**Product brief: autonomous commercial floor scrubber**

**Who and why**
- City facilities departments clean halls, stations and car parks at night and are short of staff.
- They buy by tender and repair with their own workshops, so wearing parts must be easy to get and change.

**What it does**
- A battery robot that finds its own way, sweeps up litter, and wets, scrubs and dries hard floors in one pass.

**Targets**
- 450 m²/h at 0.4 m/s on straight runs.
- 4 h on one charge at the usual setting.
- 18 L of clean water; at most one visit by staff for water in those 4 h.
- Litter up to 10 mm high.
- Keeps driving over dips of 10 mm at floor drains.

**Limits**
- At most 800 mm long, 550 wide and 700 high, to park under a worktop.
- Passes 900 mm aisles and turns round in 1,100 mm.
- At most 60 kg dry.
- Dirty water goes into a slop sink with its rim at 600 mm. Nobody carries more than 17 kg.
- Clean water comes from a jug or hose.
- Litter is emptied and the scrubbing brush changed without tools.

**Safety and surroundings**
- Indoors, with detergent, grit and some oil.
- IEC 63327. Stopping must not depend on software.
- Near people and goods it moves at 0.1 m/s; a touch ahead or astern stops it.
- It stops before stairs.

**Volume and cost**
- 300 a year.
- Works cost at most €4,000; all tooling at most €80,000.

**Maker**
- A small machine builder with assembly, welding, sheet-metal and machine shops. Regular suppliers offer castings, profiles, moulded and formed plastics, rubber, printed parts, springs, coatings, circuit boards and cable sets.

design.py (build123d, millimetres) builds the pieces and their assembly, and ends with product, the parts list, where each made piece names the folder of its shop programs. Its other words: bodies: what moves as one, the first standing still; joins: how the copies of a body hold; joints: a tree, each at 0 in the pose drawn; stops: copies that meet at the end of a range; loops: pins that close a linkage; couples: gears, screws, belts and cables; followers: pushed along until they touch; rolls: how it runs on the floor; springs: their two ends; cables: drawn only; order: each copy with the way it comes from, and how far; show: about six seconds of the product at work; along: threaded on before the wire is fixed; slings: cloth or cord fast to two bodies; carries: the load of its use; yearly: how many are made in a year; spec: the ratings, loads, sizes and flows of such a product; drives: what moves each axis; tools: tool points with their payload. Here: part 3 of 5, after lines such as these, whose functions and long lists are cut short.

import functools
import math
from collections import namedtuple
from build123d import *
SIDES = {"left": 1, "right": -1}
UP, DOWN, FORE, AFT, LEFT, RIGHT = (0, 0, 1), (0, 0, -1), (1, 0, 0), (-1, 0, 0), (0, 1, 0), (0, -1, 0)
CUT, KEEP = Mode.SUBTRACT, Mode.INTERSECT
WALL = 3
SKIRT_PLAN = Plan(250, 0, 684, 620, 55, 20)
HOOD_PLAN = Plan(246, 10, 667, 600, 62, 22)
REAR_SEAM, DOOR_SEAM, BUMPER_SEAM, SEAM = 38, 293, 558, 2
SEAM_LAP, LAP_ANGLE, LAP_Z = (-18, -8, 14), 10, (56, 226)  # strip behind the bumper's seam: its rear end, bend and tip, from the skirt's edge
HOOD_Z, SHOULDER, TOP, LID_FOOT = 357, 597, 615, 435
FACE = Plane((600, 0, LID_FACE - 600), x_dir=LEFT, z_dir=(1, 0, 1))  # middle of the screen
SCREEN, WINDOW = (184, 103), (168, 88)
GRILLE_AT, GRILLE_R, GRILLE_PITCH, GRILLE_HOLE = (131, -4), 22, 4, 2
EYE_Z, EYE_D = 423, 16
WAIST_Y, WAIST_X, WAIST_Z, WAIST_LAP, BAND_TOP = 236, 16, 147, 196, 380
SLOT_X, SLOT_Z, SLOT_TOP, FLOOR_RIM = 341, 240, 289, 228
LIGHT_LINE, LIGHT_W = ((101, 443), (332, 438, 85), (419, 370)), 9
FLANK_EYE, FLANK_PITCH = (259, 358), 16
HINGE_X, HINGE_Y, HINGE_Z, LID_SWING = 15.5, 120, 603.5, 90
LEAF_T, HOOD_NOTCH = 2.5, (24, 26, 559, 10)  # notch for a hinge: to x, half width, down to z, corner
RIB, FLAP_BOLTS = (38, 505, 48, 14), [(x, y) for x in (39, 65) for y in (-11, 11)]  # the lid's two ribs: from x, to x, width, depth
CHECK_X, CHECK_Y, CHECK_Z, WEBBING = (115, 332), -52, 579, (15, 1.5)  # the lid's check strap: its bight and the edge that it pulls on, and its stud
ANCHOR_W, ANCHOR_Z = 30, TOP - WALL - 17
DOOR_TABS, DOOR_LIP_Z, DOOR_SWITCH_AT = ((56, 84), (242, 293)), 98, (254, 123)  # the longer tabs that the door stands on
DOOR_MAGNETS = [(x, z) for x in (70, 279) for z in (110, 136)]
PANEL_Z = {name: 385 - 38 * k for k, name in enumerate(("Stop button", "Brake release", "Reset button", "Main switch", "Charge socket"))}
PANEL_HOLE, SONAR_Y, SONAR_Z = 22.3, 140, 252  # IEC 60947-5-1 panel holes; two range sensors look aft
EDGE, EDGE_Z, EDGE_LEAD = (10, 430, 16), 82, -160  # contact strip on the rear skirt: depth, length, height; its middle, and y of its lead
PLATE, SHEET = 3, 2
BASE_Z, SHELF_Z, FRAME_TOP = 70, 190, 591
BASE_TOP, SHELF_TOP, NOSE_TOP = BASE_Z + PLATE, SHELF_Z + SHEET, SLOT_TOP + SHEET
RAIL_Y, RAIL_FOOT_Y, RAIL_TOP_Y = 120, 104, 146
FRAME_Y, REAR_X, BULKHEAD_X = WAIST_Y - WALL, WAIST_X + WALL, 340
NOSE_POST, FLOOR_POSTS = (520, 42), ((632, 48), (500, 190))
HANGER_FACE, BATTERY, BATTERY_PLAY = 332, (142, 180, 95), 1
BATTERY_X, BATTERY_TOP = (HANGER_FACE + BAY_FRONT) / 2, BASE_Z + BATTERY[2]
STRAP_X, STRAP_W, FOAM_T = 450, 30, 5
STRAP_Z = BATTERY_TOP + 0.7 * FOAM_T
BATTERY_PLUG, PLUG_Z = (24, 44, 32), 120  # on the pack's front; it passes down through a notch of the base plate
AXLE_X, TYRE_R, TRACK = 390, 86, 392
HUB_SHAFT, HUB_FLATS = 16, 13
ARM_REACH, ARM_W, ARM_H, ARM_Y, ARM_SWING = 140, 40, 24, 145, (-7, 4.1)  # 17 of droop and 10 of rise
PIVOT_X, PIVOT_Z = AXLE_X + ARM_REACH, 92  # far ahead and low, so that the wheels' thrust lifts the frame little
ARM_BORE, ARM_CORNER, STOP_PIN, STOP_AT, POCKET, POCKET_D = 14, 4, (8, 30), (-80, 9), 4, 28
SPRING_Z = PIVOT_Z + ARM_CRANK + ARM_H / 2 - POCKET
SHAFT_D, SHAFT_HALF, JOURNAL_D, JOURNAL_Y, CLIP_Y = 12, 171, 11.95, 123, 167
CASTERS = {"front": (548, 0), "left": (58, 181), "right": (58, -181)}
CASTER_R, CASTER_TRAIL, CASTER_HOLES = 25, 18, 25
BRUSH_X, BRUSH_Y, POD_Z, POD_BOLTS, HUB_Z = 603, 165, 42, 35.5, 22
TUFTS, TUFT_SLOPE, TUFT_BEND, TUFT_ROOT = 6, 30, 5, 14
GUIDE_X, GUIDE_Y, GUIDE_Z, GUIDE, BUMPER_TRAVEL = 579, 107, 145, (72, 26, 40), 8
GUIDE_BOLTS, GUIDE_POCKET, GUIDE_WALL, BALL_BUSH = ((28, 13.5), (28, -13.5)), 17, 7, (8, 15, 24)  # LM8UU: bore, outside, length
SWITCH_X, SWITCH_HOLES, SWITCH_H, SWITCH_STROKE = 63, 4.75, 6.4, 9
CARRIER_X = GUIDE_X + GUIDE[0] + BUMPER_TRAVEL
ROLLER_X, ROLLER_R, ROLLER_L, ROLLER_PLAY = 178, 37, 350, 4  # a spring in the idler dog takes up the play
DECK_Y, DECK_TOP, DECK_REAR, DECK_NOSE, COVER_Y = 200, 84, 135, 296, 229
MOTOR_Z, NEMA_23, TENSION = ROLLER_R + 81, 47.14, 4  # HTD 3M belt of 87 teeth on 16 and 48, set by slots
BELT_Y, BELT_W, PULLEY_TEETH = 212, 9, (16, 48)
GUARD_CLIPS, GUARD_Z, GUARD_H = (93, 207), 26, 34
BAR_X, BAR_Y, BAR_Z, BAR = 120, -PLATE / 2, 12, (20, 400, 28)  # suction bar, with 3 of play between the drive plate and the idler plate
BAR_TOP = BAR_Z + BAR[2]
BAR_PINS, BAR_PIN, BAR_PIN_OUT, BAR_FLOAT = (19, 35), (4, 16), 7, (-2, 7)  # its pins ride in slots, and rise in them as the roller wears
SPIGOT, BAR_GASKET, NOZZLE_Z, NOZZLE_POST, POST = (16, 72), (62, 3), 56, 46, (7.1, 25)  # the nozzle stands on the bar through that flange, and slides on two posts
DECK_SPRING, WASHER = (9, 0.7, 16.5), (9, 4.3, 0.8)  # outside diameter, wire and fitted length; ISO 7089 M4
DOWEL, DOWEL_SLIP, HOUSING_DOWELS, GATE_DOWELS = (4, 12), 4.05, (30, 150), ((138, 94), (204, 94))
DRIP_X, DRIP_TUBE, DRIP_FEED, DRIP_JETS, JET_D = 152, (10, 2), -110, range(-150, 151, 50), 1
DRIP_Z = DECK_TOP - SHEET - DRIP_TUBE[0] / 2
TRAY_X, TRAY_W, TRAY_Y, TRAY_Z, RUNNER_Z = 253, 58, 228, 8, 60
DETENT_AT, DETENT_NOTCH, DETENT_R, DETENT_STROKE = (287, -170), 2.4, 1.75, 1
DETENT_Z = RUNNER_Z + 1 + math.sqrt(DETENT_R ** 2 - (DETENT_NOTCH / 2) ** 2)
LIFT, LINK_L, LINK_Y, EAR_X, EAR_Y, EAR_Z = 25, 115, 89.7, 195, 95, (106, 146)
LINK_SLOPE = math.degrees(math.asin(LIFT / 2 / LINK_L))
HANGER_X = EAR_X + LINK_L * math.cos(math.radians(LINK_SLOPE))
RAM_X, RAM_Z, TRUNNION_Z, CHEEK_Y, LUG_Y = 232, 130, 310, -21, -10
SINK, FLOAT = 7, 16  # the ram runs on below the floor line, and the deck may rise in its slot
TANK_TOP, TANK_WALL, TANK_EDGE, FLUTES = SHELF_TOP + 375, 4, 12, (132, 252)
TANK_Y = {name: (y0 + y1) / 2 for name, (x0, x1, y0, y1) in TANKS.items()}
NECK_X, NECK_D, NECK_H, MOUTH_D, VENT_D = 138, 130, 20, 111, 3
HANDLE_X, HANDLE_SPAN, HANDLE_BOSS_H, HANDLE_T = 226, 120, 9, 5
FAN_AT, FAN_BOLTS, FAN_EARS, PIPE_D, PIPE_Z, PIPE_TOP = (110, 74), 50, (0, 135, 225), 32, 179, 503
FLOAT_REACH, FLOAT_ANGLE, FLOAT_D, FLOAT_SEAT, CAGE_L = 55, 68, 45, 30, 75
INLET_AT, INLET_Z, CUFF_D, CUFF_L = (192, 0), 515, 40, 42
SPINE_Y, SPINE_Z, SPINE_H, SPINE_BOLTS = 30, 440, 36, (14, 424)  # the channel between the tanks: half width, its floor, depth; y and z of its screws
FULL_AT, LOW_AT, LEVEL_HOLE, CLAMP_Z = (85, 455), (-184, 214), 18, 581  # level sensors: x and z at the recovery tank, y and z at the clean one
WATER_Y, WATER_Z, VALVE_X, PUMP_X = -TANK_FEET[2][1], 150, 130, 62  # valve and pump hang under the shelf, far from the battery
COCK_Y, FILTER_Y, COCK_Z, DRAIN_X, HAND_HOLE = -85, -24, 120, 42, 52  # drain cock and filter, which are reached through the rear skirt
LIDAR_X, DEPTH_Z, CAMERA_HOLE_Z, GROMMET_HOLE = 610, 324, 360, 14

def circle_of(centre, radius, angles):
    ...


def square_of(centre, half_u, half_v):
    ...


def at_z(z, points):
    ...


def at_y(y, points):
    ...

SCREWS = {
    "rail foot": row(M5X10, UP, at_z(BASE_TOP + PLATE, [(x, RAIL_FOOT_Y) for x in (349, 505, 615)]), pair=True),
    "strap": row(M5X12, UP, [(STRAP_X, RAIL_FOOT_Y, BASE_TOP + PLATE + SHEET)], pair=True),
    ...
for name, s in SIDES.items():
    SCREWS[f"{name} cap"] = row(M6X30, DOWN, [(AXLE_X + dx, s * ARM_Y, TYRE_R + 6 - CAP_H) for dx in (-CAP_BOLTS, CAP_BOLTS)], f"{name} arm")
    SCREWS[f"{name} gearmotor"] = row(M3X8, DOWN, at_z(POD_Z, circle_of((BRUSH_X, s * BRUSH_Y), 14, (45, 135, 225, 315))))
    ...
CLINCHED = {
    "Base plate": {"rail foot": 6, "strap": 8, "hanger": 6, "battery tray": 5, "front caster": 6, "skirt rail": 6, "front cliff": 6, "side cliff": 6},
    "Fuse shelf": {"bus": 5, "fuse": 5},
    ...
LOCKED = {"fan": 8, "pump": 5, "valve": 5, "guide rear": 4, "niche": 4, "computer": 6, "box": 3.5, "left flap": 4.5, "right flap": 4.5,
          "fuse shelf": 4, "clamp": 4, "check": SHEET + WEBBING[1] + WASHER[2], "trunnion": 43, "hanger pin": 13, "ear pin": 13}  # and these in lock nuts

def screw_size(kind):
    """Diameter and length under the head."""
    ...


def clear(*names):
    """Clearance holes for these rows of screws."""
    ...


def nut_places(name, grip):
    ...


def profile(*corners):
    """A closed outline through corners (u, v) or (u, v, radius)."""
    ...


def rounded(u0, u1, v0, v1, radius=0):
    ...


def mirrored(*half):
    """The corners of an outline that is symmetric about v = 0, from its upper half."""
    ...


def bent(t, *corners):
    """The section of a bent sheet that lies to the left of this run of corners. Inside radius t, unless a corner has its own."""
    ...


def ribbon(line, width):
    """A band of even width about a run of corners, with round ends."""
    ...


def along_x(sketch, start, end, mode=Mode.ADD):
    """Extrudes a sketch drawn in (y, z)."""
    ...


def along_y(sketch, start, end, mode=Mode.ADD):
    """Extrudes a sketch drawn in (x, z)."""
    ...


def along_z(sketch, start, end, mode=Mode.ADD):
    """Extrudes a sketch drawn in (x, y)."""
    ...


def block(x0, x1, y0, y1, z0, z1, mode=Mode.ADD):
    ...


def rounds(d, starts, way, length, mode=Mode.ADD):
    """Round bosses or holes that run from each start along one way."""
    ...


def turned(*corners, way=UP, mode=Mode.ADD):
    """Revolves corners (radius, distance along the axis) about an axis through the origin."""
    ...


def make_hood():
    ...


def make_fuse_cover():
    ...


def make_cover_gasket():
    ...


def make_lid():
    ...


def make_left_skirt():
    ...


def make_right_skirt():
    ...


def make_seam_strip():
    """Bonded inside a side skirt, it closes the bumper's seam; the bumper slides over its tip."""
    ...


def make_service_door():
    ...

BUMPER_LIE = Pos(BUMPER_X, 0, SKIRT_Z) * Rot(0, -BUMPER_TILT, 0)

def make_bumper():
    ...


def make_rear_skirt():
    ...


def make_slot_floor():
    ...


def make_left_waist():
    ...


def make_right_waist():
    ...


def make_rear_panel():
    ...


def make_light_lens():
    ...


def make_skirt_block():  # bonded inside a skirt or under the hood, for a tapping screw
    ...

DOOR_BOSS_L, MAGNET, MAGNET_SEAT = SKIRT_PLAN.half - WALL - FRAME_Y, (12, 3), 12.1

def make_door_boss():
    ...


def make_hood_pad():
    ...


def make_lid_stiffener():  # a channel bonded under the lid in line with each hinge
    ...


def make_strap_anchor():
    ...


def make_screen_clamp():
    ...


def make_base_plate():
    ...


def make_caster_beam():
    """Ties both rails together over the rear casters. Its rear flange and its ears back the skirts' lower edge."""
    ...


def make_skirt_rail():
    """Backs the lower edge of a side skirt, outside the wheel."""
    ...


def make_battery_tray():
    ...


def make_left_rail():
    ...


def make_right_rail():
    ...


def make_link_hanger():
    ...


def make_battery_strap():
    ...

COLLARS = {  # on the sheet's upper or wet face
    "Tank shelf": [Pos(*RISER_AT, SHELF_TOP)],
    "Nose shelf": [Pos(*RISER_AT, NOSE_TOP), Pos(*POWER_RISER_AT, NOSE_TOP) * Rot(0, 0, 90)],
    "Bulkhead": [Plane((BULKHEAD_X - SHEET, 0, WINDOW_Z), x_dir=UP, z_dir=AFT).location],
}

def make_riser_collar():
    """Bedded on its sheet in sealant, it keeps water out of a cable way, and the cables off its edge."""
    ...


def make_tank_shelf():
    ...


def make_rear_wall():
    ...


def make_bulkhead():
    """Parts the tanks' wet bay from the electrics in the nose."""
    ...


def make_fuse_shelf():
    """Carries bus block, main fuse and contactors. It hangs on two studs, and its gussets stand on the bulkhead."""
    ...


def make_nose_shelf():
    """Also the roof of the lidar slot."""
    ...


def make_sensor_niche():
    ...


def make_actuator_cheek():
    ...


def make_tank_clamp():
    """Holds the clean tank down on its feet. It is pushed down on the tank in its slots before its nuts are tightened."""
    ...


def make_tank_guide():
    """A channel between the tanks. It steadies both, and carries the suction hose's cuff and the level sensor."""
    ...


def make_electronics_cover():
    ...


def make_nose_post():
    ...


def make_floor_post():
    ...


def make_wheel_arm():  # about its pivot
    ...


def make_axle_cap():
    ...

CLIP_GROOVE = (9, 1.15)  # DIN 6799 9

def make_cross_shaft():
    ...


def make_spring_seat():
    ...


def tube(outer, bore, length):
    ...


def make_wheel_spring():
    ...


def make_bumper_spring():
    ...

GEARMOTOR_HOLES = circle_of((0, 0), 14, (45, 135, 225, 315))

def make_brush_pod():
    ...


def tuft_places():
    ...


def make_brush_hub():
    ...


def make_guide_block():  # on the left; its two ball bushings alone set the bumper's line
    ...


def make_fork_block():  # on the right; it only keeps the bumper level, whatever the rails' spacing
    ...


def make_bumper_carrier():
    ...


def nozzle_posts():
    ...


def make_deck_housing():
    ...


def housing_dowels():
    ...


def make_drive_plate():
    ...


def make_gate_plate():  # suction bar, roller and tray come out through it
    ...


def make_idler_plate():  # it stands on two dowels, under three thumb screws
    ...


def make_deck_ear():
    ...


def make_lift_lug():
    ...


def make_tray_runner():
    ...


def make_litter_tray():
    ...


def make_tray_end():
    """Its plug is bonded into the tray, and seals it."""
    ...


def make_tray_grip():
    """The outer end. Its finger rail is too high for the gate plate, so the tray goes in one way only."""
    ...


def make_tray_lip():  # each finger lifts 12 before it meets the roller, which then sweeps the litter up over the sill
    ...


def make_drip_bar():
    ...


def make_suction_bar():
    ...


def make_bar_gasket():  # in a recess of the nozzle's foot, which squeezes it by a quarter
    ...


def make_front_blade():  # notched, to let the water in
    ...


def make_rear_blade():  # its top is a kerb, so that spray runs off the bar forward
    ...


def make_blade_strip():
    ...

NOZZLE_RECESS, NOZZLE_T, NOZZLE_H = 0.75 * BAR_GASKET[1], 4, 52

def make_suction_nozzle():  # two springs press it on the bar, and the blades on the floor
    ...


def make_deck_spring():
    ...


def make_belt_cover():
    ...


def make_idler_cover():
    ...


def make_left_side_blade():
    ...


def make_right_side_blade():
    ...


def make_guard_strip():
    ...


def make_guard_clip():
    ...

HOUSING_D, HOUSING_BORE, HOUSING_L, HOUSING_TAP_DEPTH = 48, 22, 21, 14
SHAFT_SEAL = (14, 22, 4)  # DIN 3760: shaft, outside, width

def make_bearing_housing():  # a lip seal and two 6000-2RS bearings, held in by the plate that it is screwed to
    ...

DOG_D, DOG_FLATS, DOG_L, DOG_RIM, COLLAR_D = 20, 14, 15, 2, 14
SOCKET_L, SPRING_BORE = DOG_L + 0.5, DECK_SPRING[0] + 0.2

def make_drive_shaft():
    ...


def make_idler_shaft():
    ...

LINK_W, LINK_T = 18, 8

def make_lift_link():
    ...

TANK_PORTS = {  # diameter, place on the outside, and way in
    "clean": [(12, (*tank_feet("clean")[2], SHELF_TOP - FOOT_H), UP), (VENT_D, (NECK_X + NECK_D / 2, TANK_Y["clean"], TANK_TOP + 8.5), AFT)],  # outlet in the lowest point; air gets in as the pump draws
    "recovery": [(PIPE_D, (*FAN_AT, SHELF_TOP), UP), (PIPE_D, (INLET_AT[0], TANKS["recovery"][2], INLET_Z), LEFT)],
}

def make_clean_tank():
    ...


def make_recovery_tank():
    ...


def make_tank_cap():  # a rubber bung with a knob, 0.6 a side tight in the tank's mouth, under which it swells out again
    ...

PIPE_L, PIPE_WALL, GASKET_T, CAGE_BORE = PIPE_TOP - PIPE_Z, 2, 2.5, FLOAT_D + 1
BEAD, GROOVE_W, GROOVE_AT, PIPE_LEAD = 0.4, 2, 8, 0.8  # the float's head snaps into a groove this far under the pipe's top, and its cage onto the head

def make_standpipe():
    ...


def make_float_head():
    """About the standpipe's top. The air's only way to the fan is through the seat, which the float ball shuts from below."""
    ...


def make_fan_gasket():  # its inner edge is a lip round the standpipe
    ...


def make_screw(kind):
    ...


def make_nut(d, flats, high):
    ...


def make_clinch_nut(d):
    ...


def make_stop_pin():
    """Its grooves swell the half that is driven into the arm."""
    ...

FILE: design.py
def make_pin(d, length, lead):
    with BuildPart() as pin:
        turned((0, 0), (d / 2 - lead, 0), (d / 2, lead), (d / 2, length - lead), (d / 2 - lead, length), (0, length))
    return pin.part


def make_grub(d, length):
    """A set screw, from z = 0 down."""
    with BuildPart() as grub:
        turned((0, -length), (0.39 * d, -length), (d / 2, 0.12 * d - length), (d / 2, 0), (0, 0))
    return grub.part


def make_e_clip():
    with BuildPart() as clip:
        with BuildSketch():
            Circle(9.25)
            Circle(CLIP_GROOVE[0] / 2, mode=CUT)
            with Locations((-10, 0)):
                Rectangle(20, 7.6, mode=CUT)
        extrude(amount=1.1)
    return clip.part


def make_bush(bore, outer, length, flange, lip):
    tight = outer / 2 + 0.03
    with BuildPart() as bush:
        turned((bore / 2, -length), (outer / 2 - 0.3, -length), (tight, 0.5 - length), (tight, 0), (flange / 2, 0), (flange / 2, lip), (bore / 2, lip))
    return bush.part


def make_hub_stator():
    """Fixed shaft and wound core; +y is outboard."""
    inner = ARM_Y + ARM_W / 2 - TRACK / 2
    with BuildPart() as stator:
        turned((3.5, inner - ARM_W), (HUB_SHAFT / 2, inner - ARM_W), (HUB_SHAFT / 2, inner), (11, inner), (11, -17), (14, -17), (14, -5), (42, -5), (42, -14), (61, -14), (61, 14),
               (42, 14), (42, 5), (14, 5), (14, 17), (7.5, 17), (7.5, 21), (0, 21), (0, -10), (3.5, -10), way=LEFT)
        for s in (1, -1):
            block(-9, 9, inner - ARM_W, inner, s * HUB_FLATS / 2, s * 9, CUT)
    return stator.part


def make_hub_rotor():
    with BuildPart() as rotor:
        turned((11.05, -24), (73, -24), (73, 25, 1.5), (60, 25), (30, 26), (0, 26), (0, 21.5), (7.55, 21.5), (7.55, 17.2), (62, 17.2), (62, -17.2), (11.05, -17.2), way=LEFT)
        heads = circle_of((0, 0), 67, range(22, 360, 60))
        rounds(7, at_y(25, heads), RIGHT, 2, CUT)  # cover screws
        rounds(5, at_y(23, heads), LEFT, 1.5)
    return rotor.part


def make_hub_tyre():
    with BuildPart() as tyre:
        turned((73, -23), (TYRE_R, -23, 9), (TYRE_R, 23, 9), (73, 23), way=LEFT)
    return tyre.part


def make_caster_plate():
    with BuildPart() as plate:
        along_z(rounded(-32, 32, -32, 32, 5), -3, 0)
        turned((0, -3), (20, -3), (20, -8), (4, -8), (4, -12.2), (7, -12.2), (7, -14), (0, -14))
        rounds(5.5, at_z(0, square_of((0, 0), CASTER_HOLES, CASTER_HOLES)), DOWN, 3, CUT)
    return plate.part


def make_caster_fork():
    axle = CASTER_R - BASE_Z
    with BuildPart() as fork:
        turned((4.05, -8.1), (20, -8.1), (20, -12.1), (4.05, -12.1))
        for s in (1, -1):
            along_y(profile((15, -11), (-15, -11), (-CASTER_TRAIL - 9, axle - 8, 6), (6 - CASTER_TRAIL, axle - 8, 6)), s * 10.3, s * 12.5)
        rounds(6, [(-CASTER_TRAIL, -14, axle)], LEFT, 28)
    return fork.part


def make_caster_wheel():
    with BuildPart() as wheel:
        turned((3.05, -10), (7, -10), (7, -7), (18, -7), (18, -10), (CASTER_R, -10, 3), (CASTER_R, 10, 3), (18, 10), (18, 7), (7, 7), (7, 10), (3.05, 10), way=LEFT)
    return wheel.part


def make_gearmotor():
    with BuildPart() as motor:
        turned((3.03, -2), (11, -2), (11, 0), (18, 0), (18, 36), (17.5, 36), (17.5, 92, 2), (0, 92), (0, 12.2), (5.2, 12.2), (5.2, 7.8), (3.03, 7.8))
        rounds(3, at_z(0, GEARMOTOR_HOLES), UP, 7, CUT)
    return motor.part


def make_gearmotor_shaft():
    with BuildPart() as shaft:
        turned((1.5, -20), (3, -20), (3, 8), (5, 8), (5, 12), (0, 12), (0, -11), (1.5, -11))
        block(2.5, 4, -4, 4, -20, -5, CUT)
    return shaft.part


def make_tuft():
    with BuildPart() as tuft:
        rounds(4, [(0, 0, 0)], UP, TUFT_ROOT + 0.3)
        with Locations(Pos(0, 0, TUFT_ROOT) * Rot(0, -TUFT_BEND, 0)):
            add(make_turned((0, 0), (1.95, 0), (1.95, 38), (3.3, 52), (0, 52)))
    return tuft.part


MOTOR_HOLES = square_of((0, 0), NEMA_23 / 2, NEMA_23 / 2)


def make_roller_motor():
    with BuildPart() as motor:
        along_y(rounded(-28.5, 28.5, -28.5, 28.5, 5), -68, 0)
        turned((0, 0), (19.05, 0), (19.05, 1.6), (0, 1.6), way=LEFT)
        turned((0, 2), (4.03, 2), (4.03, -11.8), (16.2, -11.8), (16.2, -46.2), (0, -46.2), way=LEFT, mode=CUT)
        rounds(4, at_y(0, MOTOR_HOLES), RIGHT, 8, CUT)
    return motor.part


def make_roller_rotor():
    with BuildPart() as rotor:
        turned((0, 24), (4, 24), (4, -12), (16, -12), (16, -46), (0, -46), way=LEFT)
        block(3.5, 5, 8, 24, -4, 4, CUT)
    return rotor.part


def pulley_radius(teeth):
    return teeth * 3 / 2 / math.pi - 0.38


def make_pulley(teeth, bore, hub, grub, nose):
    """HTD 3M for a belt 9 wide. nose: a spacer that reaches the bearing."""
    r = pulley_radius(teeth)
    with BuildPart() as pulley:
        turned((bore / 2, -6), (r + 2, -6), (r + 2, -5), (r, -5), (r, 5), (r + 2, 5), (r + 2, 6), (hub / 2, 6), (hub / 2, 12), (bore / 2, 12), way=LEFT)
        if nose:
            turned((bore / 2, -6), (7, -6), (7, -6 - nose), (bore / 2, -6 - nose), way=LEFT)
        rounds(1.9, at_y(-5, circle_of((0, 0), r - 0.25, [360 * k / teeth for k in range(teeth)])), LEFT, 10, CUT)
        rounds(grub, [(0, 9, 0)], FORE, hub, CUT)
    return pulley.part


def make_belt():
    span = MOTOR_Z - ROLLER_R
    small, large = (pulley_radius(teeth) for teeth in PULLEY_TEETH)
    wrap = math.degrees(math.asin((large - small) / span))
    with BuildPart() as belt:
        for grow, mode in ((1.3, Mode.ADD), (0.02, CUT)):
            low, high = circle_of((0, 0), large + grow, (wrap, -90, 180 - wrap)), circle_of((0, span), small + grow, (wrap, 90, 180 - wrap))
            with BuildSketch(Plane.XZ):
                with BuildLine():
                    ThreePointArc(*low)
                    ThreePointArc(*high)
                    Line(low[0], high[0])
                    Line(low[2], high[2])
                make_face()
            extrude(amount=BELT_W / 2, both=True, mode=mode)
    return belt.part

def make_roller():
    half = ROLLER_L / 2
    with BuildPart() as roller:
        with BuildSketch(Plane.XZ):
            with PolarLocations(29, 12):
                Rectangle(16, 6)
            Circle(ROLLER_R, mode=KEEP)
        extrude(amount=half - 4, both=True)
        turned((0, -half), (24, -half), (24, half), (0, half), way=LEFT)
        with BuildSketch(Plane.XZ.offset(half), Plane.XZ.offset(-half)):
            Circle(DOG_D / 2 + 0.1)
            Rectangle(DOG_FLATS + 0.2, DOG_D + 1, mode=KEEP)
        extrude(amount=SOCKET_L, both=True, mode=CUT)
    return roller.part


RAM_PISTON = 104


def make_actuator():
    """About its trunnion."""
    piston = RAM_Z - TRUNNION_Z + RAM_PISTON
    with BuildPart() as case:
        rounds(30, [(0, 0, -140)], UP, 101)
        along_z(rounded(-52, 17, -18, 18, 10), -40, -14)
        rounds(34, [(-34, 0, -105)], UP, 66)
        along_y(profile((-10, -15), (10, -15), (10, 10, 9), (-10, 10, 9)), CHEEK_Y + 0.3, CHEEK_Y + 39.7)
        rounds(8.05, [(0, -25, 0)], LEFT, 50, CUT)
        turned((0, -141), (8.05, -141), (8.05, piston - SINK), (11.05, piston - SINK), (11.05, piston + 6 + LIFT), (0, piston + 6 + LIFT), mode=CUT)
    return case.part


def make_ram():
    with BuildPart() as ram:
        turned((0, -9), (8, -9), (8, RAM_PISTON), (11, RAM_PISTON), (11, RAM_PISTON + 6), (0, RAM_PISTON + 6))
        for s in (1, -1):
            block(-9, 9, s * 7, s * 9, -9, 12, CUT)
        rounds(6, [(0, -9, 0)], LEFT, 18, CUT)
    return ram.part


def make_unit(length, width, height, feet=(), foot=3, hole=4.5):
    """A boxed unit that stands on z = 0, on screw feet."""
    with BuildPart() as unit:
        along_z(rounded(-length / 2, length / 2, -width / 2, width / 2, 3), 0, height)
        chamfer(unit.edges().group_by(Axis.Z)[-1], 1)
        for x, y in feet:
            along_z(rounded(min(x, 0) - 5.5, max(x, 0) + 5.5, min(y, 0) - 5.5, max(y, 0) + 5.5, 2), 0, foot)
        if feet:
            rounds(hole, at_z(0, feet), UP, foot, CUT)
    return unit.part


def make_pump():
    """It hangs by its feet, along +z; water comes in at +x and leaves at +y."""
    with BuildPart() as pump:
        add(make_unit(36, 24, 54, [(-23, -30), (23, -30)]))
        rounds(31, [(0, -11, 18)], RIGHT, 39)
        rounds(7, [(17, 0, SHELF_Z - WATER_Z)], FORE, 15)
        rounds(7, [(0, 11, SHELF_Z - WATER_Z)], LEFT, 15)
    return pump.part


def make_valve():
    with BuildPart() as valve:
        add(make_unit(26, 24, 56, [(0, -19), (0, 19)]))
        rounds(7, [(-25, 0, SHELF_Z - WATER_Z)], FORE, 50)
    return valve.part


def panel_neck(knob):
    """About the middle of a panel's inner face: an M22 x 1.5 neck through it, and beyond that a flat knob."""
    turned((0, 0), (11, 0), (11, 9), (0, 9))
    along_z(rounded(-knob / 2, knob / 2, -9.5, 9.5, 1.5), 9, 20)


def make_drain_cock():
    """The tank's hose comes in behind. One way leads to the filter, the other down to the floor, and between them it is shut."""
    ports = REAR_X + SHEET - DRAIN_X
    with BuildPart() as cock:
        turned((0, -48), (5.5, -48), (5.5, -34), (14, -34, 3), (14, 0), (0, 0))
        panel_neck(5)
        rounds(11, [(0, 0, ports)], AFT, 28)
        rounds(7, [(0, 0, ports)], LEFT, 25)
    return cock.part


def make_water_filter():
    """The knob is its cap's, which unscrews with the screen on it"""
    with BuildPart() as strainer:
        turned((0, -62), (3.5, -62), (3.5, -50), (14, -50, 5), (14, 0), (0, 0))
        panel_neck(4)
        rounds(7, [(0, 0, REAR_X + SHEET - DRAIN_X)], RIGHT, 25)
    return strainer.part


def make_battery():
    """With its lead's plug on it."""
    depth, width, height = BATTERY_PLUG
    with BuildPart() as pack:
        add(make_unit(*BATTERY))
        along_x(Pos(0, PLUG_Z - BASE_Z) * rounded(-width / 2, width / 2, -height / 2, height / 2, 4), 0, BATTERY[0] / 2 + depth)
    return pack.part


def make_contact_strip():
    depth, length, height = EDGE
    with BuildPart() as strip:
        along_y(profile(*mirrored((0, height / 2), (-2, height / 2), (-depth, height / 2 - 2, 5))), -length / 2, length / 2)
    return strip.part


def make_fan():
    ears = circle_of((0, 0), FAN_BOLTS, FAN_EARS)
    with BuildPart() as fan:
        turned((0, -68), (28, -68), (28, -40), (43, -40, 5), (43, -2), (PIPE_D / 2 + 3, -2), (PIPE_D / 2 + 3, -13), (13, -13), (13, -24), (0, -24))
        rounds(16, at_z(-6, ears), UP, 6)
        rounds(4.5, at_z(-6, ears), UP, 6, CUT)
        with Locations((0, 0, -29)), PolarLocations(40, 10):  # exhaust
            Box(60, 5, 8, mode=CUT)
        rounds(26, [(0, 0, -33)], UP, 10, CUT)
    return fan.part


def make_elbow(outer, bore, reach, drop):
    """One leg along y, the other down."""
    with BuildPart() as elbow:
        with BuildLine(Plane.YZ):
            FilletPolyline((reach, 0), (0, 0), (0, -drop), radius=22)
        with BuildSketch(Plane.XY.offset(-drop)):
            Circle(outer / 2)
            Circle(bore / 2, mode=CUT)
        sweep()
    return elbow.part


CAGE_FLOOR = 20  # the hole that the ball lies in
FLOAT_LOW, FLOAT_HIGH = 1.5 - CAGE_L + math.sqrt(FLOAT_D ** 2 - CAGE_FLOOR ** 2) / 2, -math.sqrt(FLOAT_D ** 2 - FLOAT_SEAT ** 2) / 2


def make_float_cage():
    r = CAGE_BORE / 2
    with BuildPart() as cage:
        turned((CAGE_FLOOR / 2, -CAGE_L), (r + 1.5, -CAGE_L), (r + 1.5, 0), (r, 0), (r - BEAD, -1.5), (r - BEAD, -2.5), (r, -3), (r, 1.5 - CAGE_L), (CAGE_FLOOR / 2, 1.5 - CAGE_L))
        with Locations((0, 0, -CAGE_L / 2)), PolarLocations(r, 8):
            Box(8, 12, CAGE_L - 20, mode=CUT)
    return cage.part


def make_float_ball():
    with BuildPart() as ball:
        Sphere(FLOAT_D / 2)
    return ball.part


def make_tank_handle():
    half = HANDLE_SPAN / 2
    with BuildPart() as handle:
        along_x(bent(HANDLE_T, (-half - 11, 0), (10 - half, 0), (26 - half, 14), (half - 26, 14), (half - 10, 0), (half + 11, 0)), -11, 11)
        rounds(5.5, [(0, y, 0) for y in (-half, half)], UP, HANDLE_T, CUT)
    return handle.part


def make_turned(*corners):
    with BuildPart() as piece:
        turned(*corners)
    return piece.part


OUTLET = ((4, -TANK_WALL), (6, -TANK_WALL), (6, 0), (10, 0), (10, 2), (5.5, 2), (5.5, 14), (4, 14))
HANDLE_BOSS = ((0, 0), (14, 0), (14, 2), (8, 3), (8, HANDLE_BOSS_H), (2.5, HANDLE_BOSS_H), (2.5, 1), (0, 1))
CUFF = ((12.5, -CUFF_L), (18, -CUFF_L), (18, -8), (CUFF_D / 2 + 1, -SHEET), (CUFF_D / 2, -SHEET), (CUFF_D / 2, 0), (24, 0), (24, 7), (PIPE_D / 2 + 2.5, 7), (PIPE_D / 2 - 0.4, 0),
        (PIPE_D / 2 - 0.4, -24), (12.5, -24))
LEVEL_SENSOR = ((0, -10), (12, -10), (12, 0), (LEVEL_HOLE / 2 - 0.1, 0), (LEVEL_HOLE / 2 - 0.1, 2.5), (0, 2.5))  # it reads through the tank's wall
DOOR_SWITCH = ((0, -20), (4, -20), (4, 0), (6.5, 0), (6.5, 1), (0, 1))
LIP_SEAL = ((SHAFT_SEAL[0] / 2 - 0.2, 0), (SHAFT_SEAL[1] / 2 + 0.1, 0), (SHAFT_SEAL[1] / 2 + 0.1, SHAFT_SEAL[2]), (9.5, SHAFT_SEAL[2]), (9.5, 1.2), (8.2, 1.2), (8.2, 3), (SHAFT_SEAL[0] / 2 - 0.2, 3))
LUG_ROLLER = ((4.02, -6), (5, -6), (5, 0), (7.5, 0), (7.5, 1), (4.02, 1))
BARB = ((1.5, -4), (2.5, -4), (2.5, 0), (4.2, 0), (4.2, 5), (3, 5), (3.5, 9), (3, 16), (1.5, 16))
CABLE_GROMMET = ((2.5, -3.5), (8, -3.5), (8, -SHEET), (GROMMET_HOLE / 2, -SHEET), (GROMMET_HOLE / 2, 0), (9, 0), (9, 1.5), (2.5, 1.5))
SPEAKER = ((0, -16), (12, -16), (12, -9), (22, -3), (25, -3), (25, 0), (22, 0), (6, -5), (0, -4))
EYE = ((0, -18), (13, -18), (13, -3.5), (EYE_D / 2 - 0.05, -3.5), (EYE_D / 2 - 0.05, -0.4), (4, -0.4), (4, -1.2), (0, -0.8))
PANEL_BODY = ((0, -36), (10, -36), (10, -12), (11, -12), (11, 0), (14.5, 0))  # M22 x 1.5
SONAR = ((0, -22), (10, -22), (10, -12), (11, -12), (11, 0), (14.5, 0), (13, 3), (8, 3), (8, 2), (0, 2))
PANEL_HEADS = {"Stop button": ((14.5, 4), (8, 4), (8, 8), (17, 8), (17, 14, 4), (0, 15)), "Main switch": ((14.5, 5), (9, 5), (9, 10), (0, 10)),
               "Charge socket": ((14.5, 7), (8, 7), (8, -4), (0, -4)), "Reset button": ((14.5, 6), (10, 6), (10, 5), (0, 5)),
               "Brake release": ((14.5, 11), (12, 11), (12, 5), (0, 5))}
LIDAR_HOLES = square_of((0, 0), 22, 22)


def make_lidar():
    floor = SLOT_Z - SHELF_TOP
    with BuildPart() as lidar:
        along_z(rounded(-30, 30, -30, 30, 6), 0, floor - WALL - 1)
        turned((0, 10), (28, 10), (28, floor), (13, floor), (25, floor + 38), (27, floor + 38), (27, floor + 44, 2), (0, floor + 44))
        rounds(3, at_z(0, LIDAR_HOLES), UP, 8, CUT)
    return lidar.part


def make_depth_camera():
    with BuildPart() as camera:
        along_x(rounded(-45, 45, -12.5, 12.5, 10), 0, 25)
        for y in (-26, 0, 26):
            along_x(rounded(y - 11, y + 11, -6.5, 6.5, 4), 22, 25, CUT)
            rounds(8, [(22, y, 0)], FORE, 2)
        rounds(3, [(0, y, 0) for y in (-22.5, 22.5)], FORE, 8, CUT)
    return camera.part


def make_screen_gasket():
    with BuildPart() as gasket:
        with BuildSketch():
            RectangleRounded(SCREEN[0] - 1, SCREEN[1] - 1, 5)
            RectangleRounded(*WINDOW, 4, mode=CUT)
        extrude(amount=1)
    return gasket.part


def make_screen():
    with BuildPart() as screen:
        with BuildSketch(Plane.XY.offset(1)):
            RectangleRounded(*SCREEN, 5)
        extrude(amount=1.5)
        with BuildSketch(Plane.XY.offset(1)):
            RectangleRounded(WINDOW[0] - 1, WINDOW[1] - 1, 4)
        extrude(amount=-16)
        with BuildSketch(Plane.XY.offset(2.5)):
            Rectangle(154, 86)
        extrude(amount=-0.4, mode=CUT)
        rounds(3, [(u, 0, -15) for u in (-60, 60)], UP, 9, CUT)
    return screen.part


def make_led_strip():
    with BuildPart() as strip:
        along_y(ribbon(LIGHT_LINE, LIGHT_W - 3.6), -1.25, 1.25)
    return strip.part


def make_hinge_leaf():
    face = REAR_X - HINGE_X
    with BuildPart() as leaf:
        block(face - LEAF_T, face, -20, 20, -42, -6)
        for s in (1, -1):
            rounds(11, [(0, s * 8.1, 0)], (0, s, 0), 11.9)
            block(face - LEAF_T, face, s * 8.1, s * 20, -7, 0)
        rounds(6, [(0, -10, 0)], LEFT, 20)
        rounds(4.5, [(face, y, -29) for y in (-11, 11)], AFT, LEAF_T, CUT)
    return leaf.part


def make_hinge_flap():
    """Cranked, to lie in the lid's rib."""
    seat = TOP - WALL - SHEET - LEAF_T - HINGE_Z
    with BuildPart() as flap:
        along_y(bent(LEAF_T, (6, 0), (15, 0), (21, seat), (74, seat)), -19, 19)
        block(0, 7, -8, 8, 0, LEAF_T)
        rounds(11, [(0, -8, 0)], LEFT, 16)
        rounds(6.04, [(0, -10, 0)], LEFT, 20, CUT)
        rounds(4.5, at_z(seat, FLAP_BOLTS), UP, LEAF_T, CUT)
    return flap.part


def make_bumper_switch():
    with BuildPart() as switch:
        block(-11, 7, -10, 10, -SWITCH_H / 2, SWITCH_H / 2)
        turned((0, 4 - SWITCH_STROKE), (2.05, 4 - SWITCH_STROKE), (2.05, 5.5), (1.53, 5.5), (1.53, 7), (0, 7), way=FORE, mode=CUT)
        rounds(2.4, [(0, y, -SWITCH_H / 2) for y in (-SWITCH_HOLES, SWITCH_HOLES)], UP, SWITCH_H, CUT)
    return switch.part


def make_switch_plunger():
    with BuildPart() as plunger:
        turned((0, 4), (2, 4), (2, 5.5), (1.5, 5.5), (1.5, 7.5 + SWITCH_STROKE, 0.8), (0, 7.5 + SWITCH_STROKE), way=FORE)
    return plunger.part


def make_detent_body():
    """About the middle of its pin's round nose."""
    mouth = 0.8 - DETENT_R
    with BuildPart() as body:
        turned((DETENT_R + 0.03, mouth), (2.4, mouth), (3, mouth + 0.6), (3, mouth + 30), (0, mouth + 30), (0, 4 + DETENT_STROKE), (2.25, 4 + DETENT_STROKE), (2.25, 3), (DETENT_R + 0.03, 3))
        block(-0.5, 0.5, -3, 3, mouth + 28.5, mouth + 30, CUT)
    return body.part


def make_detent_pin():
    with BuildPart() as pin:
        Sphere(DETENT_R)
        turned((0, 0), (DETENT_R, 0), (DETENT_R, 3), (2.2, 3), (2.2, 4), (0, 4))
    return pin.part


def make_check_strap():
    """It lies so on the clean tank while the lid is shut, and is taut at the end of the lid's swing, beside the recovery tank's way out."""
    width, t = WEBBING
    wall, head, back, bight = BULKHEAD_X - SHEET, CHECK_X[1] + t + 0.4, CHECK_X[1] - ANCHOR_W - 4, CHECK_X[0]
    low, under, over, sides = TANK_TOP + 1, ANCHOR_Z - t, ANCHOR_Z + SHEET + t, (CHECK_Y - width / 2, CHECK_Y + width / 2)
    with BuildPart() as strap:
        along_y(bent(t, (back, over - t), (head - t, over - t, 0.9), (head - t, under + t, 0.9), (bight, under + t, 12), (bight, low, 12), (wall, low, 6), (wall, CHECK_Z + 8)), *sides)
        block(back - 0.5, back + 2, *sides, under, over)  # the buckle that closes its loop
        clear("check")
    return strap.part


def make_hood_seal():
    with BuildPart() as seal:
        block(2, 7, -220, 220, 0, 4)
    return seal.part


def make_battery_foam():
    with BuildPart() as foam:
        block(-STRAP_W / 2, STRAP_W / 2, -80, 80, -FOAM_T, 0)
    return foam.part


# ---- Places
def facing(point, way, x_dir=None):
    return Plane(point, x_dir=x_dir, z_dir=way).location


def each_side(x, y, z):
    """Left, then right, where the same piece stands half a turn round."""
    return [Pos(x, y, z), Pos(x, -y, z) * Rot(0, 0, 180)]


def both(x, y, z):
    return [Pos(x, y, z), Pos(x, -y, z)]


def outward(x, y, z):
    return [facing((x, s * y, z), (0, s, 0), (-s, 0, 0)) for s in (1, -1)]


def copies(piece, places):
    return [place * piece for place in places]


def screws(kind):
    return copies(make_screw(kind), [place for entry in SCREWS.values() if entry.kind == kind for place in entry.places])


def panel_unit(name):
    return facing((WAIST_X, 0, PANEL_Z[name]), AFT) * make_turned(*PANEL_BODY, *PANEL_HEADS[name])


def in_sheet(sheet, place):
    """A rail has only the nuts of its own side."""
    return "rail" not in sheet or place.position.Y * SIDES[sheet.split()[0].lower()] > 0


def nuts(d):
    """Sheet and place of each self-clinching nut of one size."""
    return [(sheet, place) for sheet, rows in CLINCHED.items() for name, grip in rows.items() for place in nut_places(name, grip)
            if screw_size(SCREWS[name].kind)[0] == d and in_sheet(sheet, place)]


def lock_nuts(d):
    """Row and place of each lock nut of one size."""
    return [(name, place) for name, grip in LOCKED.items() for place in nut_places(name, grip) if screw_size(SCREWS[name].kind)[0] == d]


SWITCH_AT = (GUIDE_X + SWITCH_X, GUIDE_Y, GUIDE_Z + GUIDE[2] / 2 + SWITCH_H / 2)
LINKS = [(s, z) for s in (1, -1) for z in EAR_Z]
LINK_ENDS = [(s, at) for s, z in LINKS for at in ((EAR_X, z), (HANGER_X, z + LIFT / 2))]
BEARINGS = [facing((ROLLER_X, y, ROLLER_R), LEFT) for y in (DECK_Y - 16, DECK_Y - 8, 8 - DECK_Y - PLATE, -DECK_Y - PLATE)]
DOWELS = [facing((x, DECK_Y + PLATE, z), RIGHT) if s > 0 else facing((x, -DECK_Y - 2 * PLATE, z), LEFT)
          for s, points in ((1, housing_dowels()), (-1, housing_dowels()), (-1, GATE_DOWELS)) for x, z in points]
IDLER_Y = -ROLLER_L / 2 - ROLLER_PLAY
SPRING_FEET = [(x, y, NOZZLE_Z + NOZZLE_T) for x, y, z in nozzle_posts()]
PANEL_NUTS = [*[facing((REAR_X, y, z), FORE) for y, z in (*[(0, z) for z in PANEL_Z.values()], (SONAR_Y, SONAR_Z), (-SONAR_Y, SONAR_Z))],
              *[facing((REAR_X, y, COCK_Z), AFT) for y in (COCK_Y, FILTER_Y)]]
SKIRT_BLOCKS = [*[facing(place.position + (0, 0, SHEET), UP, way) for name, way in (("left skirt", LEFT), ("right skirt", RIGHT), ("rear skirt", AFT)) for place in SCREWS[name].places],
                *[facing((place.position.X, place.position.Y, SHOULDER - WALL), DOWN, way) for place, way in zip(SCREWS["hatch"].places, 2 * (FORE, LEFT, FORE))]]
SEAL_Y, SEAT_AT, DEFLECTOR_Y = DECK_Y - HOUSING_L + SHAFT_SEAL[2], circle_of(FAN_AT, FLOAT_REACH, [FLOAT_ANGLE])[0], 74

if __name__ == "__main__":
    assembly = Compound(children=[
        make_hood(),  # Hood-1
        make_lid(),  # Lid-1
        BUMPER_LIE * make_bumper(),  # Bumper-1
        make_left_skirt(),  # Left skirt-1
        make_right_skirt(),  # Right skirt-1
        make_service_door(),  # Service door-1
        make_rear_skirt(),  # Rear skirt-1
        make_left_waist(),  # Left waist-1
        make_right_waist(),  # Right waist-1
        make_rear_panel(),  # Rear panel-1
        make_slot_floor(),  # Slot floor-1
        *copies(make_light_lens(), both(0, WAIST_Y + 2, 0)),  # Light lens
        *copies(make_led_strip(), both(0, WAIST_Y - 1.25, 0)),  # LED strip
        *copies(make_unit(46, 12, 4), [facing((FLANK_EYE[0], s * FRAME_Y, FLANK_EYE[1]), (0, -s, 0), FORE) for s in (1, -1)]),  # Flank sensor
        *copies(make_turned(*SONAR), [facing((WAIST_X, s * SONAR_Y, SONAR_Z), AFT) for s in (1, -1)]),  # Rear sonar
        Pos(0, 0, EDGE_Z) * make_contact_strip(),  # Contact strip-1
        *copies(make_skirt_block(), SKIRT_BLOCKS),  # Skirt block
        *copies(make_seam_strip(), [Pos(BUMPER_SEAM, s * (SKIRT_PLAN.half - WALL), sum(LAP_Z) / 2) * Rot(90 - 90 * s, 0, 0) for s in SIDES.values()]),  # Seam strip
        make_fuse_cover(),  # Fuse cover-1
        make_cover_gasket(),  # Cover gasket-1
        Pos(BULKHEAD_X, 0, FRAME_TOP) * make_hood_seal(),  # Hood seal-1
        *copies(make_door_boss(), [facing((x, -FRAME_Y - DOOR_BOSS_L, z), LEFT) for x, z in DOOR_MAGNETS]),  # Door boss
        *copies(make_pin(*MAGNET, 0.2), [facing(at, LEFT) for at in at_y(-FRAME_Y - MAGNET[1], DOOR_MAGNETS) + at_y(WALL - SKIRT_PLAN.half, [DOOR_SWITCH_AT])]),  # Magnet
        facing(*at_y(-FRAME_Y, [DOOR_SWITCH_AT]), RIGHT) * make_turned(*DOOR_SWITCH),  # Door switch-1
        facing(*at_y(SHEET - FRAME_Y, [DOOR_SWITCH_AT]), LEFT) * make_nut(8, 13, 4),  # Switch nut-1
        *copies(make_hood_pad(), [place * Pos(0, 0, -6) for name in ("hood front", "hood rear") for place in SCREWS[name].places]),  # Hood pad
        *copies(make_hinge_leaf(), both(HINGE_X, HINGE_Y, HINGE_Z)),  # Hinge leaf
        *copies(make_hinge_flap(), both(HINGE_X, HINGE_Y, HINGE_Z)),  # Hinge flap
        *copies(make_lid_stiffener(), both(0, HINGE_Y, 0)),  # Lid stiffener
        make_strap_anchor(),  # Strap anchor-1
        make_check_strap(),  # Check strap-1
        FACE.location * make_screen(),  # Screen-1
        FACE.location * make_screen_gasket(),  # Screen gasket-1
        FACE.location * make_screen_clamp(),  # Screen clamp-1
        *copies(make_turned(*SPEAKER), [FACE.location * Pos(s * GRILLE_AT[0], GRILLE_AT[1], -WALL) for s in (1, -1)]),  # Speaker
        facing((HOOD_PLAN.nose - 1.3, 0, EYE_Z), FORE) * make_turned(*EYE),  # Camera-1
        make_base_plate(),  # Base plate-1
        make_left_rail(),  # Left rail-1
        make_right_rail(),  # Right rail-1
        make_caster_beam(),  # Caster beam-1
        *copies(make_skirt_rail(), [Pos(), Pos(0, 0, 2 * BASE_TOP + PLATE) * Rot(180, 0, 0)]),  # Skirt rail
        make_link_hanger(),  # Link hanger-1
        make_battery_strap(),  # Battery strap-1
        Pos(STRAP_X, 0, STRAP_Z) * make_battery_foam(),  # Battery foam-1
        make_battery_tray(),  # Battery tray-1
        *copies(make_riser_collar(), [place for places in COLLARS.values() for place in places]),  # Riser collar
        make_tank_shelf(),  # Tank shelf-1
        make_rear_wall(),  # Rear wall-1
        make_bulkhead(),  # Bulkhead-1
        make_fuse_shelf(),  # Fuse shelf-1
        make_nose_shelf(),  # Nose shelf-1
        make_sensor_niche(),  # Sensor niche-1
        make_actuator_cheek(),  # Actuator cheek-1
        make_electronics_cover(),  # Electronics cover-1
        *copies(make_nose_post(), both(*NOSE_POST, SHELF_TOP)),  # Nose post
        *copies(make_floor_post(), [place for at in FLOOR_POSTS for place in both(*at, SHELF_TOP)]),  # Floor post
        *copies(make_hub_stator(), each_side(AXLE_X, TRACK / 2, TYRE_R)),  # Hub stator
        *copies(make_hub_rotor(), each_side(AXLE_X, TRACK / 2, TYRE_R)),  # Hub rotor
        *copies(make_hub_tyre(), each_side(AXLE_X, TRACK / 2, TYRE_R)),  # Tyre
        *copies(make_wheel_arm(), both(PIVOT_X, ARM_Y, PIVOT_Z)),  # Wheel arm
        *copies(make_axle_cap(), both(AXLE_X, ARM_Y, TYRE_R + 6)),  # Axle cap
        *copies(make_bush(SHAFT_D, ARM_BORE, 12, 20, 1.5), [facing((PIVOT_X, s * ARM_Y + end * ARM_W / 2, PIVOT_Z), (0, end, 0)) for s in (1, -1) for end in (1, -1)]),  # Arm bush
        *copies(make_stop_pin(), outward(PIVOT_X + STOP_AT[0], RAIL_Y - 2, PIVOT_Z + STOP_AT[1])),  # Stop pin
        facing((PIVOT_X, 0, PIVOT_Z), LEFT) * make_cross_shaft(),  # Cross shaft-1
        *copies(make_e_clip(), [facing((PIVOT_X, s * CLIP_Y, PIVOT_Z), (0, s, 0), FORE) for s in (1, -1)]),  # E-clip
        *copies(make_wheel_spring(), both(AXLE_X, ARM_Y, SPRING_Z)),  # Wheel spring
        *copies(make_spring_seat(), [facing((AXLE_X, s * ARM_Y, SHELF_Z), DOWN) for s in (1, -1)]),  # Spring seat
        *copies(make_caster_plate(), [Pos(*at, BASE_Z) for at in CASTERS.values()]),  # Caster plate
        *copies(make_caster_fork(), [Pos(*at, BASE_Z) for at in CASTERS.values()]),  # Caster fork
        *copies(make_caster_wheel(), [Pos(x - CASTER_TRAIL, y, CASTER_R) for x, y in CASTERS.values()]),  # Caster wheel
        *copies(make_brush_pod(), both(BRUSH_X, BRUSH_Y, POD_Z)),  # Brush pod
        *copies(make_gearmotor(), both(BRUSH_X, BRUSH_Y, POD_Z + 3)),  # Brush gearmotor
        *copies(make_gearmotor_shaft(), both(BRUSH_X, BRUSH_Y, POD_Z + 3)),  # Gearmotor shaft
        *copies(make_brush_hub(), both(BRUSH_X, BRUSH_Y, HUB_Z)),  # Brush hub
        *copies(make_tuft(), [hub * place for hub in both(BRUSH_X, BRUSH_Y, HUB_Z) for place in tuft_places()]),  # Bristle tuft
        Pos(GUIDE_X, GUIDE_Y, GUIDE_Z) * make_guide_block(),  # Guide block-1
        Pos(GUIDE_X, -GUIDE_Y, GUIDE_Z) * make_fork_block(),  # Fork block-1
        *copies(tube(BALL_BUSH[1] + 0.04, BALL_BUSH[0] + 0.02, BALL_BUSH[2]),
                [facing((GUIDE_X + GUIDE_WALL + k * BALL_BUSH[2], GUIDE_Y, GUIDE_Z), FORE) for k in (0, 1)]),  # Ball bushing
        *copies(make_bumper_spring(), [facing((CARRIER_X, s * GUIDE_Y, GUIDE_Z), AFT) for s in (1, -1)]),  # Bumper spring
        *copies(make_bumper_switch(), both(*SWITCH_AT)),  # Bumper switch
        *copies(make_switch_plunger(), both(*SWITCH_AT)),  # Switch plunger
        *copies(make_nut(6, 10, 5.2), nut_places("guide pin", CARRIER_X + PLATE - GUIDE_X)),  # Weld nut
        make_bumper_carrier(),  # Bumper carrier-1
        make_deck_housing(),  # Deck housing-1
        make_drive_plate(),  # Drive plate-1
        make_gate_plate(),  # Gate plate-1
        make_idler_plate(),  # Idler plate-1
        *copies(make_deck_ear(), each_side(EAR_X, EAR_Y, DECK_TOP)),  # Deck ear
        Pos(RAM_X, LUG_Y, DECK_TOP) * make_lift_lug(),  # Lift lug-1
        *copies(make_tray_runner(), each_side(TRAY_X, 0, 0)),  # Tray runner
        Pos(TRAY_X, 0, 0) * make_litter_tray(),  # Litter tray-1
        Pos(TRAY_X, 0, 0) * make_tray_end(),  # Tray end-1
        Pos(TRAY_X, 0, 0) * make_tray_grip(),  # Tray grip-1
        Pos(TRAY_X, 0, 0) * make_tray_lip(),  # Tray lip-1
        Pos(*DETENT_AT, DETENT_Z) * make_detent_body(),  # Tray detent-1

        Pos(*DETENT_AT, DETENT_Z) * make_detent_pin(),  # Detent pin-1
        Pos(*DETENT_AT, DECK_TOP) * make_clinch_nut(6),  # Clinch nut M6-1
        Pos(DRIP_X, 0, DECK_TOP - SHEET) * make_drip_bar(),  # Drip bar-1
        Pos(DRIP_X, DRIP_FEED, DECK_TOP - SHEET) * make_turned(*BARB),  # Hose barb-1
        facing((DRIP_X, -DECK_Y - PLATE, DRIP_Z), RIGHT) * tube(10, 5.3, 1),  # Plug washer-1
        Pos(BAR_X, BAR_Y, BAR_Z) * make_suction_bar(),  # Suction bar-1
        Pos(BAR_X + BAR[0] / 2, BAR_Y, 0) * make_front_blade(),  # Front blade-1
        Pos(BAR_X - BAR[0] / 2 - 2, BAR_Y, 0) * make_rear_blade(),  # Rear blade-1
        *copies(make_blade_strip(), [Pos(BAR_X + BAR[0] / 2 + 2, BAR_Y, 0), Pos(BAR_X - BAR[0] / 2 - 3.5, BAR_Y, 0)]),  # Blade strip
        *copies(make_pin(*BAR_PIN, 0.4), [facing((BAR_X, BAR_Y + s * (BAR[1] / 2 + BAR_PIN_OUT), z), (0, -s, 0)) for s in (1, -1) for z in BAR_PINS]),  # Bar pin
        Pos(BAR_X, BAR_Y, BAR_TOP + NOZZLE_RECESS) * make_bar_gasket(),  # Bar gasket-1
        Pos(BAR_X, BAR_Y, NOZZLE_Z) * make_suction_nozzle(),  # Suction nozzle-1
        *copies(tube(POST[0], 4, POST[1]), [Pos(at) for at in nozzle_posts()]),  # Nozzle post
        *copies(make_deck_spring(), [*map(Pos, SPRING_FEET), facing((ROLLER_X, SOCKET_L - ROLLER_L / 2, ROLLER_R), RIGHT)]),  # Deck spring
        *copies(tube(*WASHER), [*[place * Pos(0, 0, -WASHER[2]) for place in SCREWS["nozzle"].places], *nut_places("check", SHEET + WEBBING[1])]),  # Washer M4
        *copies(make_pin(*DOWEL, 0.4), DOWELS),  # Dowel
        make_left_side_blade(),  # Left side blade-1
        make_right_side_blade(),  # Right side blade-1
        make_belt_cover(),  # Belt cover-1
        make_idler_cover(),  # Idler cover-1
        *copies(make_guard_strip(), both(0, COVER_Y + 1.5, 0)),  # Guard strip
        *copies(make_guard_clip(), [facing((x, s * COVER_Y, GUARD_Z + 15), (0, s, 0), way) for s in (1, -1) for x, way in zip(GUARD_CLIPS, (FORE, AFT))]),  # Guard clip
        *copies(make_bearing_housing(), [outward(ROLLER_X, DECK_Y, ROLLER_R)[0], outward(ROLLER_X, DECK_Y + PLATE, ROLLER_R)[1]]),  # Bearing housing
        *copies(tube(26, 15.7, 8), BEARINGS),  # Outer ring
        *copies(tube(15.1, 10, 8), BEARINGS),  # Inner ring
        *copies(make_turned(*LIP_SEAL), [facing((ROLLER_X, SEAL_Y, ROLLER_R), RIGHT), facing((ROLLER_X, -SEAL_Y - PLATE, ROLLER_R), LEFT)]),  # Shaft seal
        facing((ROLLER_X, ROLLER_L / 2, ROLLER_R), LEFT, FORE) * make_drive_shaft(),  # Drive shaft-1
        facing((ROLLER_X, IDLER_Y, ROLLER_R), RIGHT, FORE) * make_idler_shaft(),  # Idler shaft-1
        facing((ROLLER_X, -DECK_Y - PLATE, ROLLER_R), RIGHT) * tube(15, 5.3, 1.2),  # Idler washer-1
        Pos(ROLLER_X, 0, ROLLER_R) * make_roller(),  # Roller brush-1
        Pos(ROLLER_X, DECK_Y, MOTOR_Z) * make_roller_motor(),  # Roller motor-1
        Pos(ROLLER_X, DECK_Y, MOTOR_Z) * make_roller_rotor(),  # Roller rotor-1
        Pos(ROLLER_X, BELT_Y, MOTOR_Z) * make_pulley(PULLEY_TEETH[0], 8.02, 18, 3, 0),  # Motor pulley-1
        Pos(ROLLER_X, BELT_Y, ROLLER_R) * make_pulley(PULLEY_TEETH[1], 10.03, 22, 4, BELT_Y - 6 - DECK_Y),  # Roller pulley-1
        facing((ROLLER_X + 8.5, BELT_Y + 9, MOTOR_Z), FORE) * make_grub(3, 5),  # Set screw M3-1
        facing((ROLLER_X + 10, BELT_Y + 9, ROLLER_R), FORE) * make_grub(4, 6),  # Set screw M4-1
        Pos(ROLLER_X, BELT_Y, ROLLER_R) * make_belt(),  # Belt-1
        *copies(make_lift_link(), [Pos(EAR_X, s * LINK_Y, z) * Rot(0, -LINK_SLOPE, 0) * Rot(90, 0, 0) for s, z in LINKS]),  # Lift link
        *copies(make_bush(8.04, 10, LINK_T, 15, 1), [facing((x, s * (LINK_Y + LINK_T / 2), z), (0, s, 0)) for s, (x, z) in LINK_ENDS]),  # Link bush
        facing((RAM_X, LUG_Y, RAM_Z), LEFT) * make_turned(*LUG_ROLLER),  # Lug bush-1
        Pos(RAM_X, 0, TRUNNION_Z) * make_actuator(),  # Lift actuator-1
        Pos(RAM_X, 0, RAM_Z) * make_ram(),  # Actuator ram-1
        make_clean_tank(),  # Clean tank-1
        make_recovery_tank(),  # Recovery tank-1
        *copies(make_tank_cap(), [Pos(NECK_X, y, TANK_TOP + NECK_H) for y in TANK_Y.values()]),  # Tank cap
        make_tank_clamp(),  # Tank clamp-1
        make_tank_guide(),  # Tank guide-1
        *copies(make_turned(*HANDLE_BOSS), [place * Pos(0, 0, -HANDLE_T - HANDLE_BOSS_H) for place in SCREWS["handle"].places]),  # Handle boss
        Pos(HANDLE_X, TANK_Y["recovery"], TANK_TOP + HANDLE_BOSS_H) * make_tank_handle(),  # Tank handle-1
        Pos(*FAN_AT, PIPE_Z) * make_standpipe(),  # Standpipe-1
        Pos(*FAN_AT, PIPE_TOP) * Rot(0, 0, FLOAT_ANGLE) * make_float_head(),  # Float head-1
        Pos(*SEAT_AT, PIPE_TOP) * make_float_cage(),  # Float cage-1
        Pos(*SEAT_AT, PIPE_TOP + FLOAT_LOW) * make_float_ball(),  # Float ball-1
        Pos(*INLET_AT, INLET_Z) * make_elbow(PIPE_D, 25, 52, INLET_Z - SPINE_Z + 17),  # Inlet elbow-1
        Pos(INLET_AT[0], DEFLECTOR_Y, INLET_Z) * Rot(0, -50, 0) * make_elbow(PIPE_D + 5, PIPE_D - 0.06, -35, 40),  # Deflector-1
        Pos(*INLET_AT, SPINE_Z) * make_turned(*CUFF),  # Hose cuff-1
        *copies(make_turned(*LEVEL_SENSOR), [facing(*at_y(SPINE_Y - SHEET, [FULL_AT]), LEFT), facing((BULKHEAD_X, *LOW_AT), AFT)]),  # Level switch
        facing(TANK_PORTS["clean"][0][1], DOWN) * make_turned(*OUTLET),  # Outlet strainer-1
        Pos(*FAN_AT, SHELF_Z) * make_fan(),  # Suction fan-1
        Pos(*FAN_AT, SHELF_Z - GASKET_T) * make_fan_gasket(),  # Fan gasket-1
        facing((PUMP_X, WATER_Y, SHELF_Z), DOWN, FORE) * make_pump(),  # Water pump-1
        facing((VALVE_X, WATER_Y, SHELF_Z), DOWN, FORE) * make_valve(),  # Water valve-1
        facing((REAR_X + SHEET, COCK_Y, COCK_Z), AFT, UP) * make_drain_cock(),  # Drain cock-1
        facing((REAR_X + SHEET, FILTER_Y, COCK_Z), AFT, UP) * make_water_filter(),  # Water filter-1
        Pos(BATTERY_X, 0, BASE_Z) * make_battery(),  # Battery-1
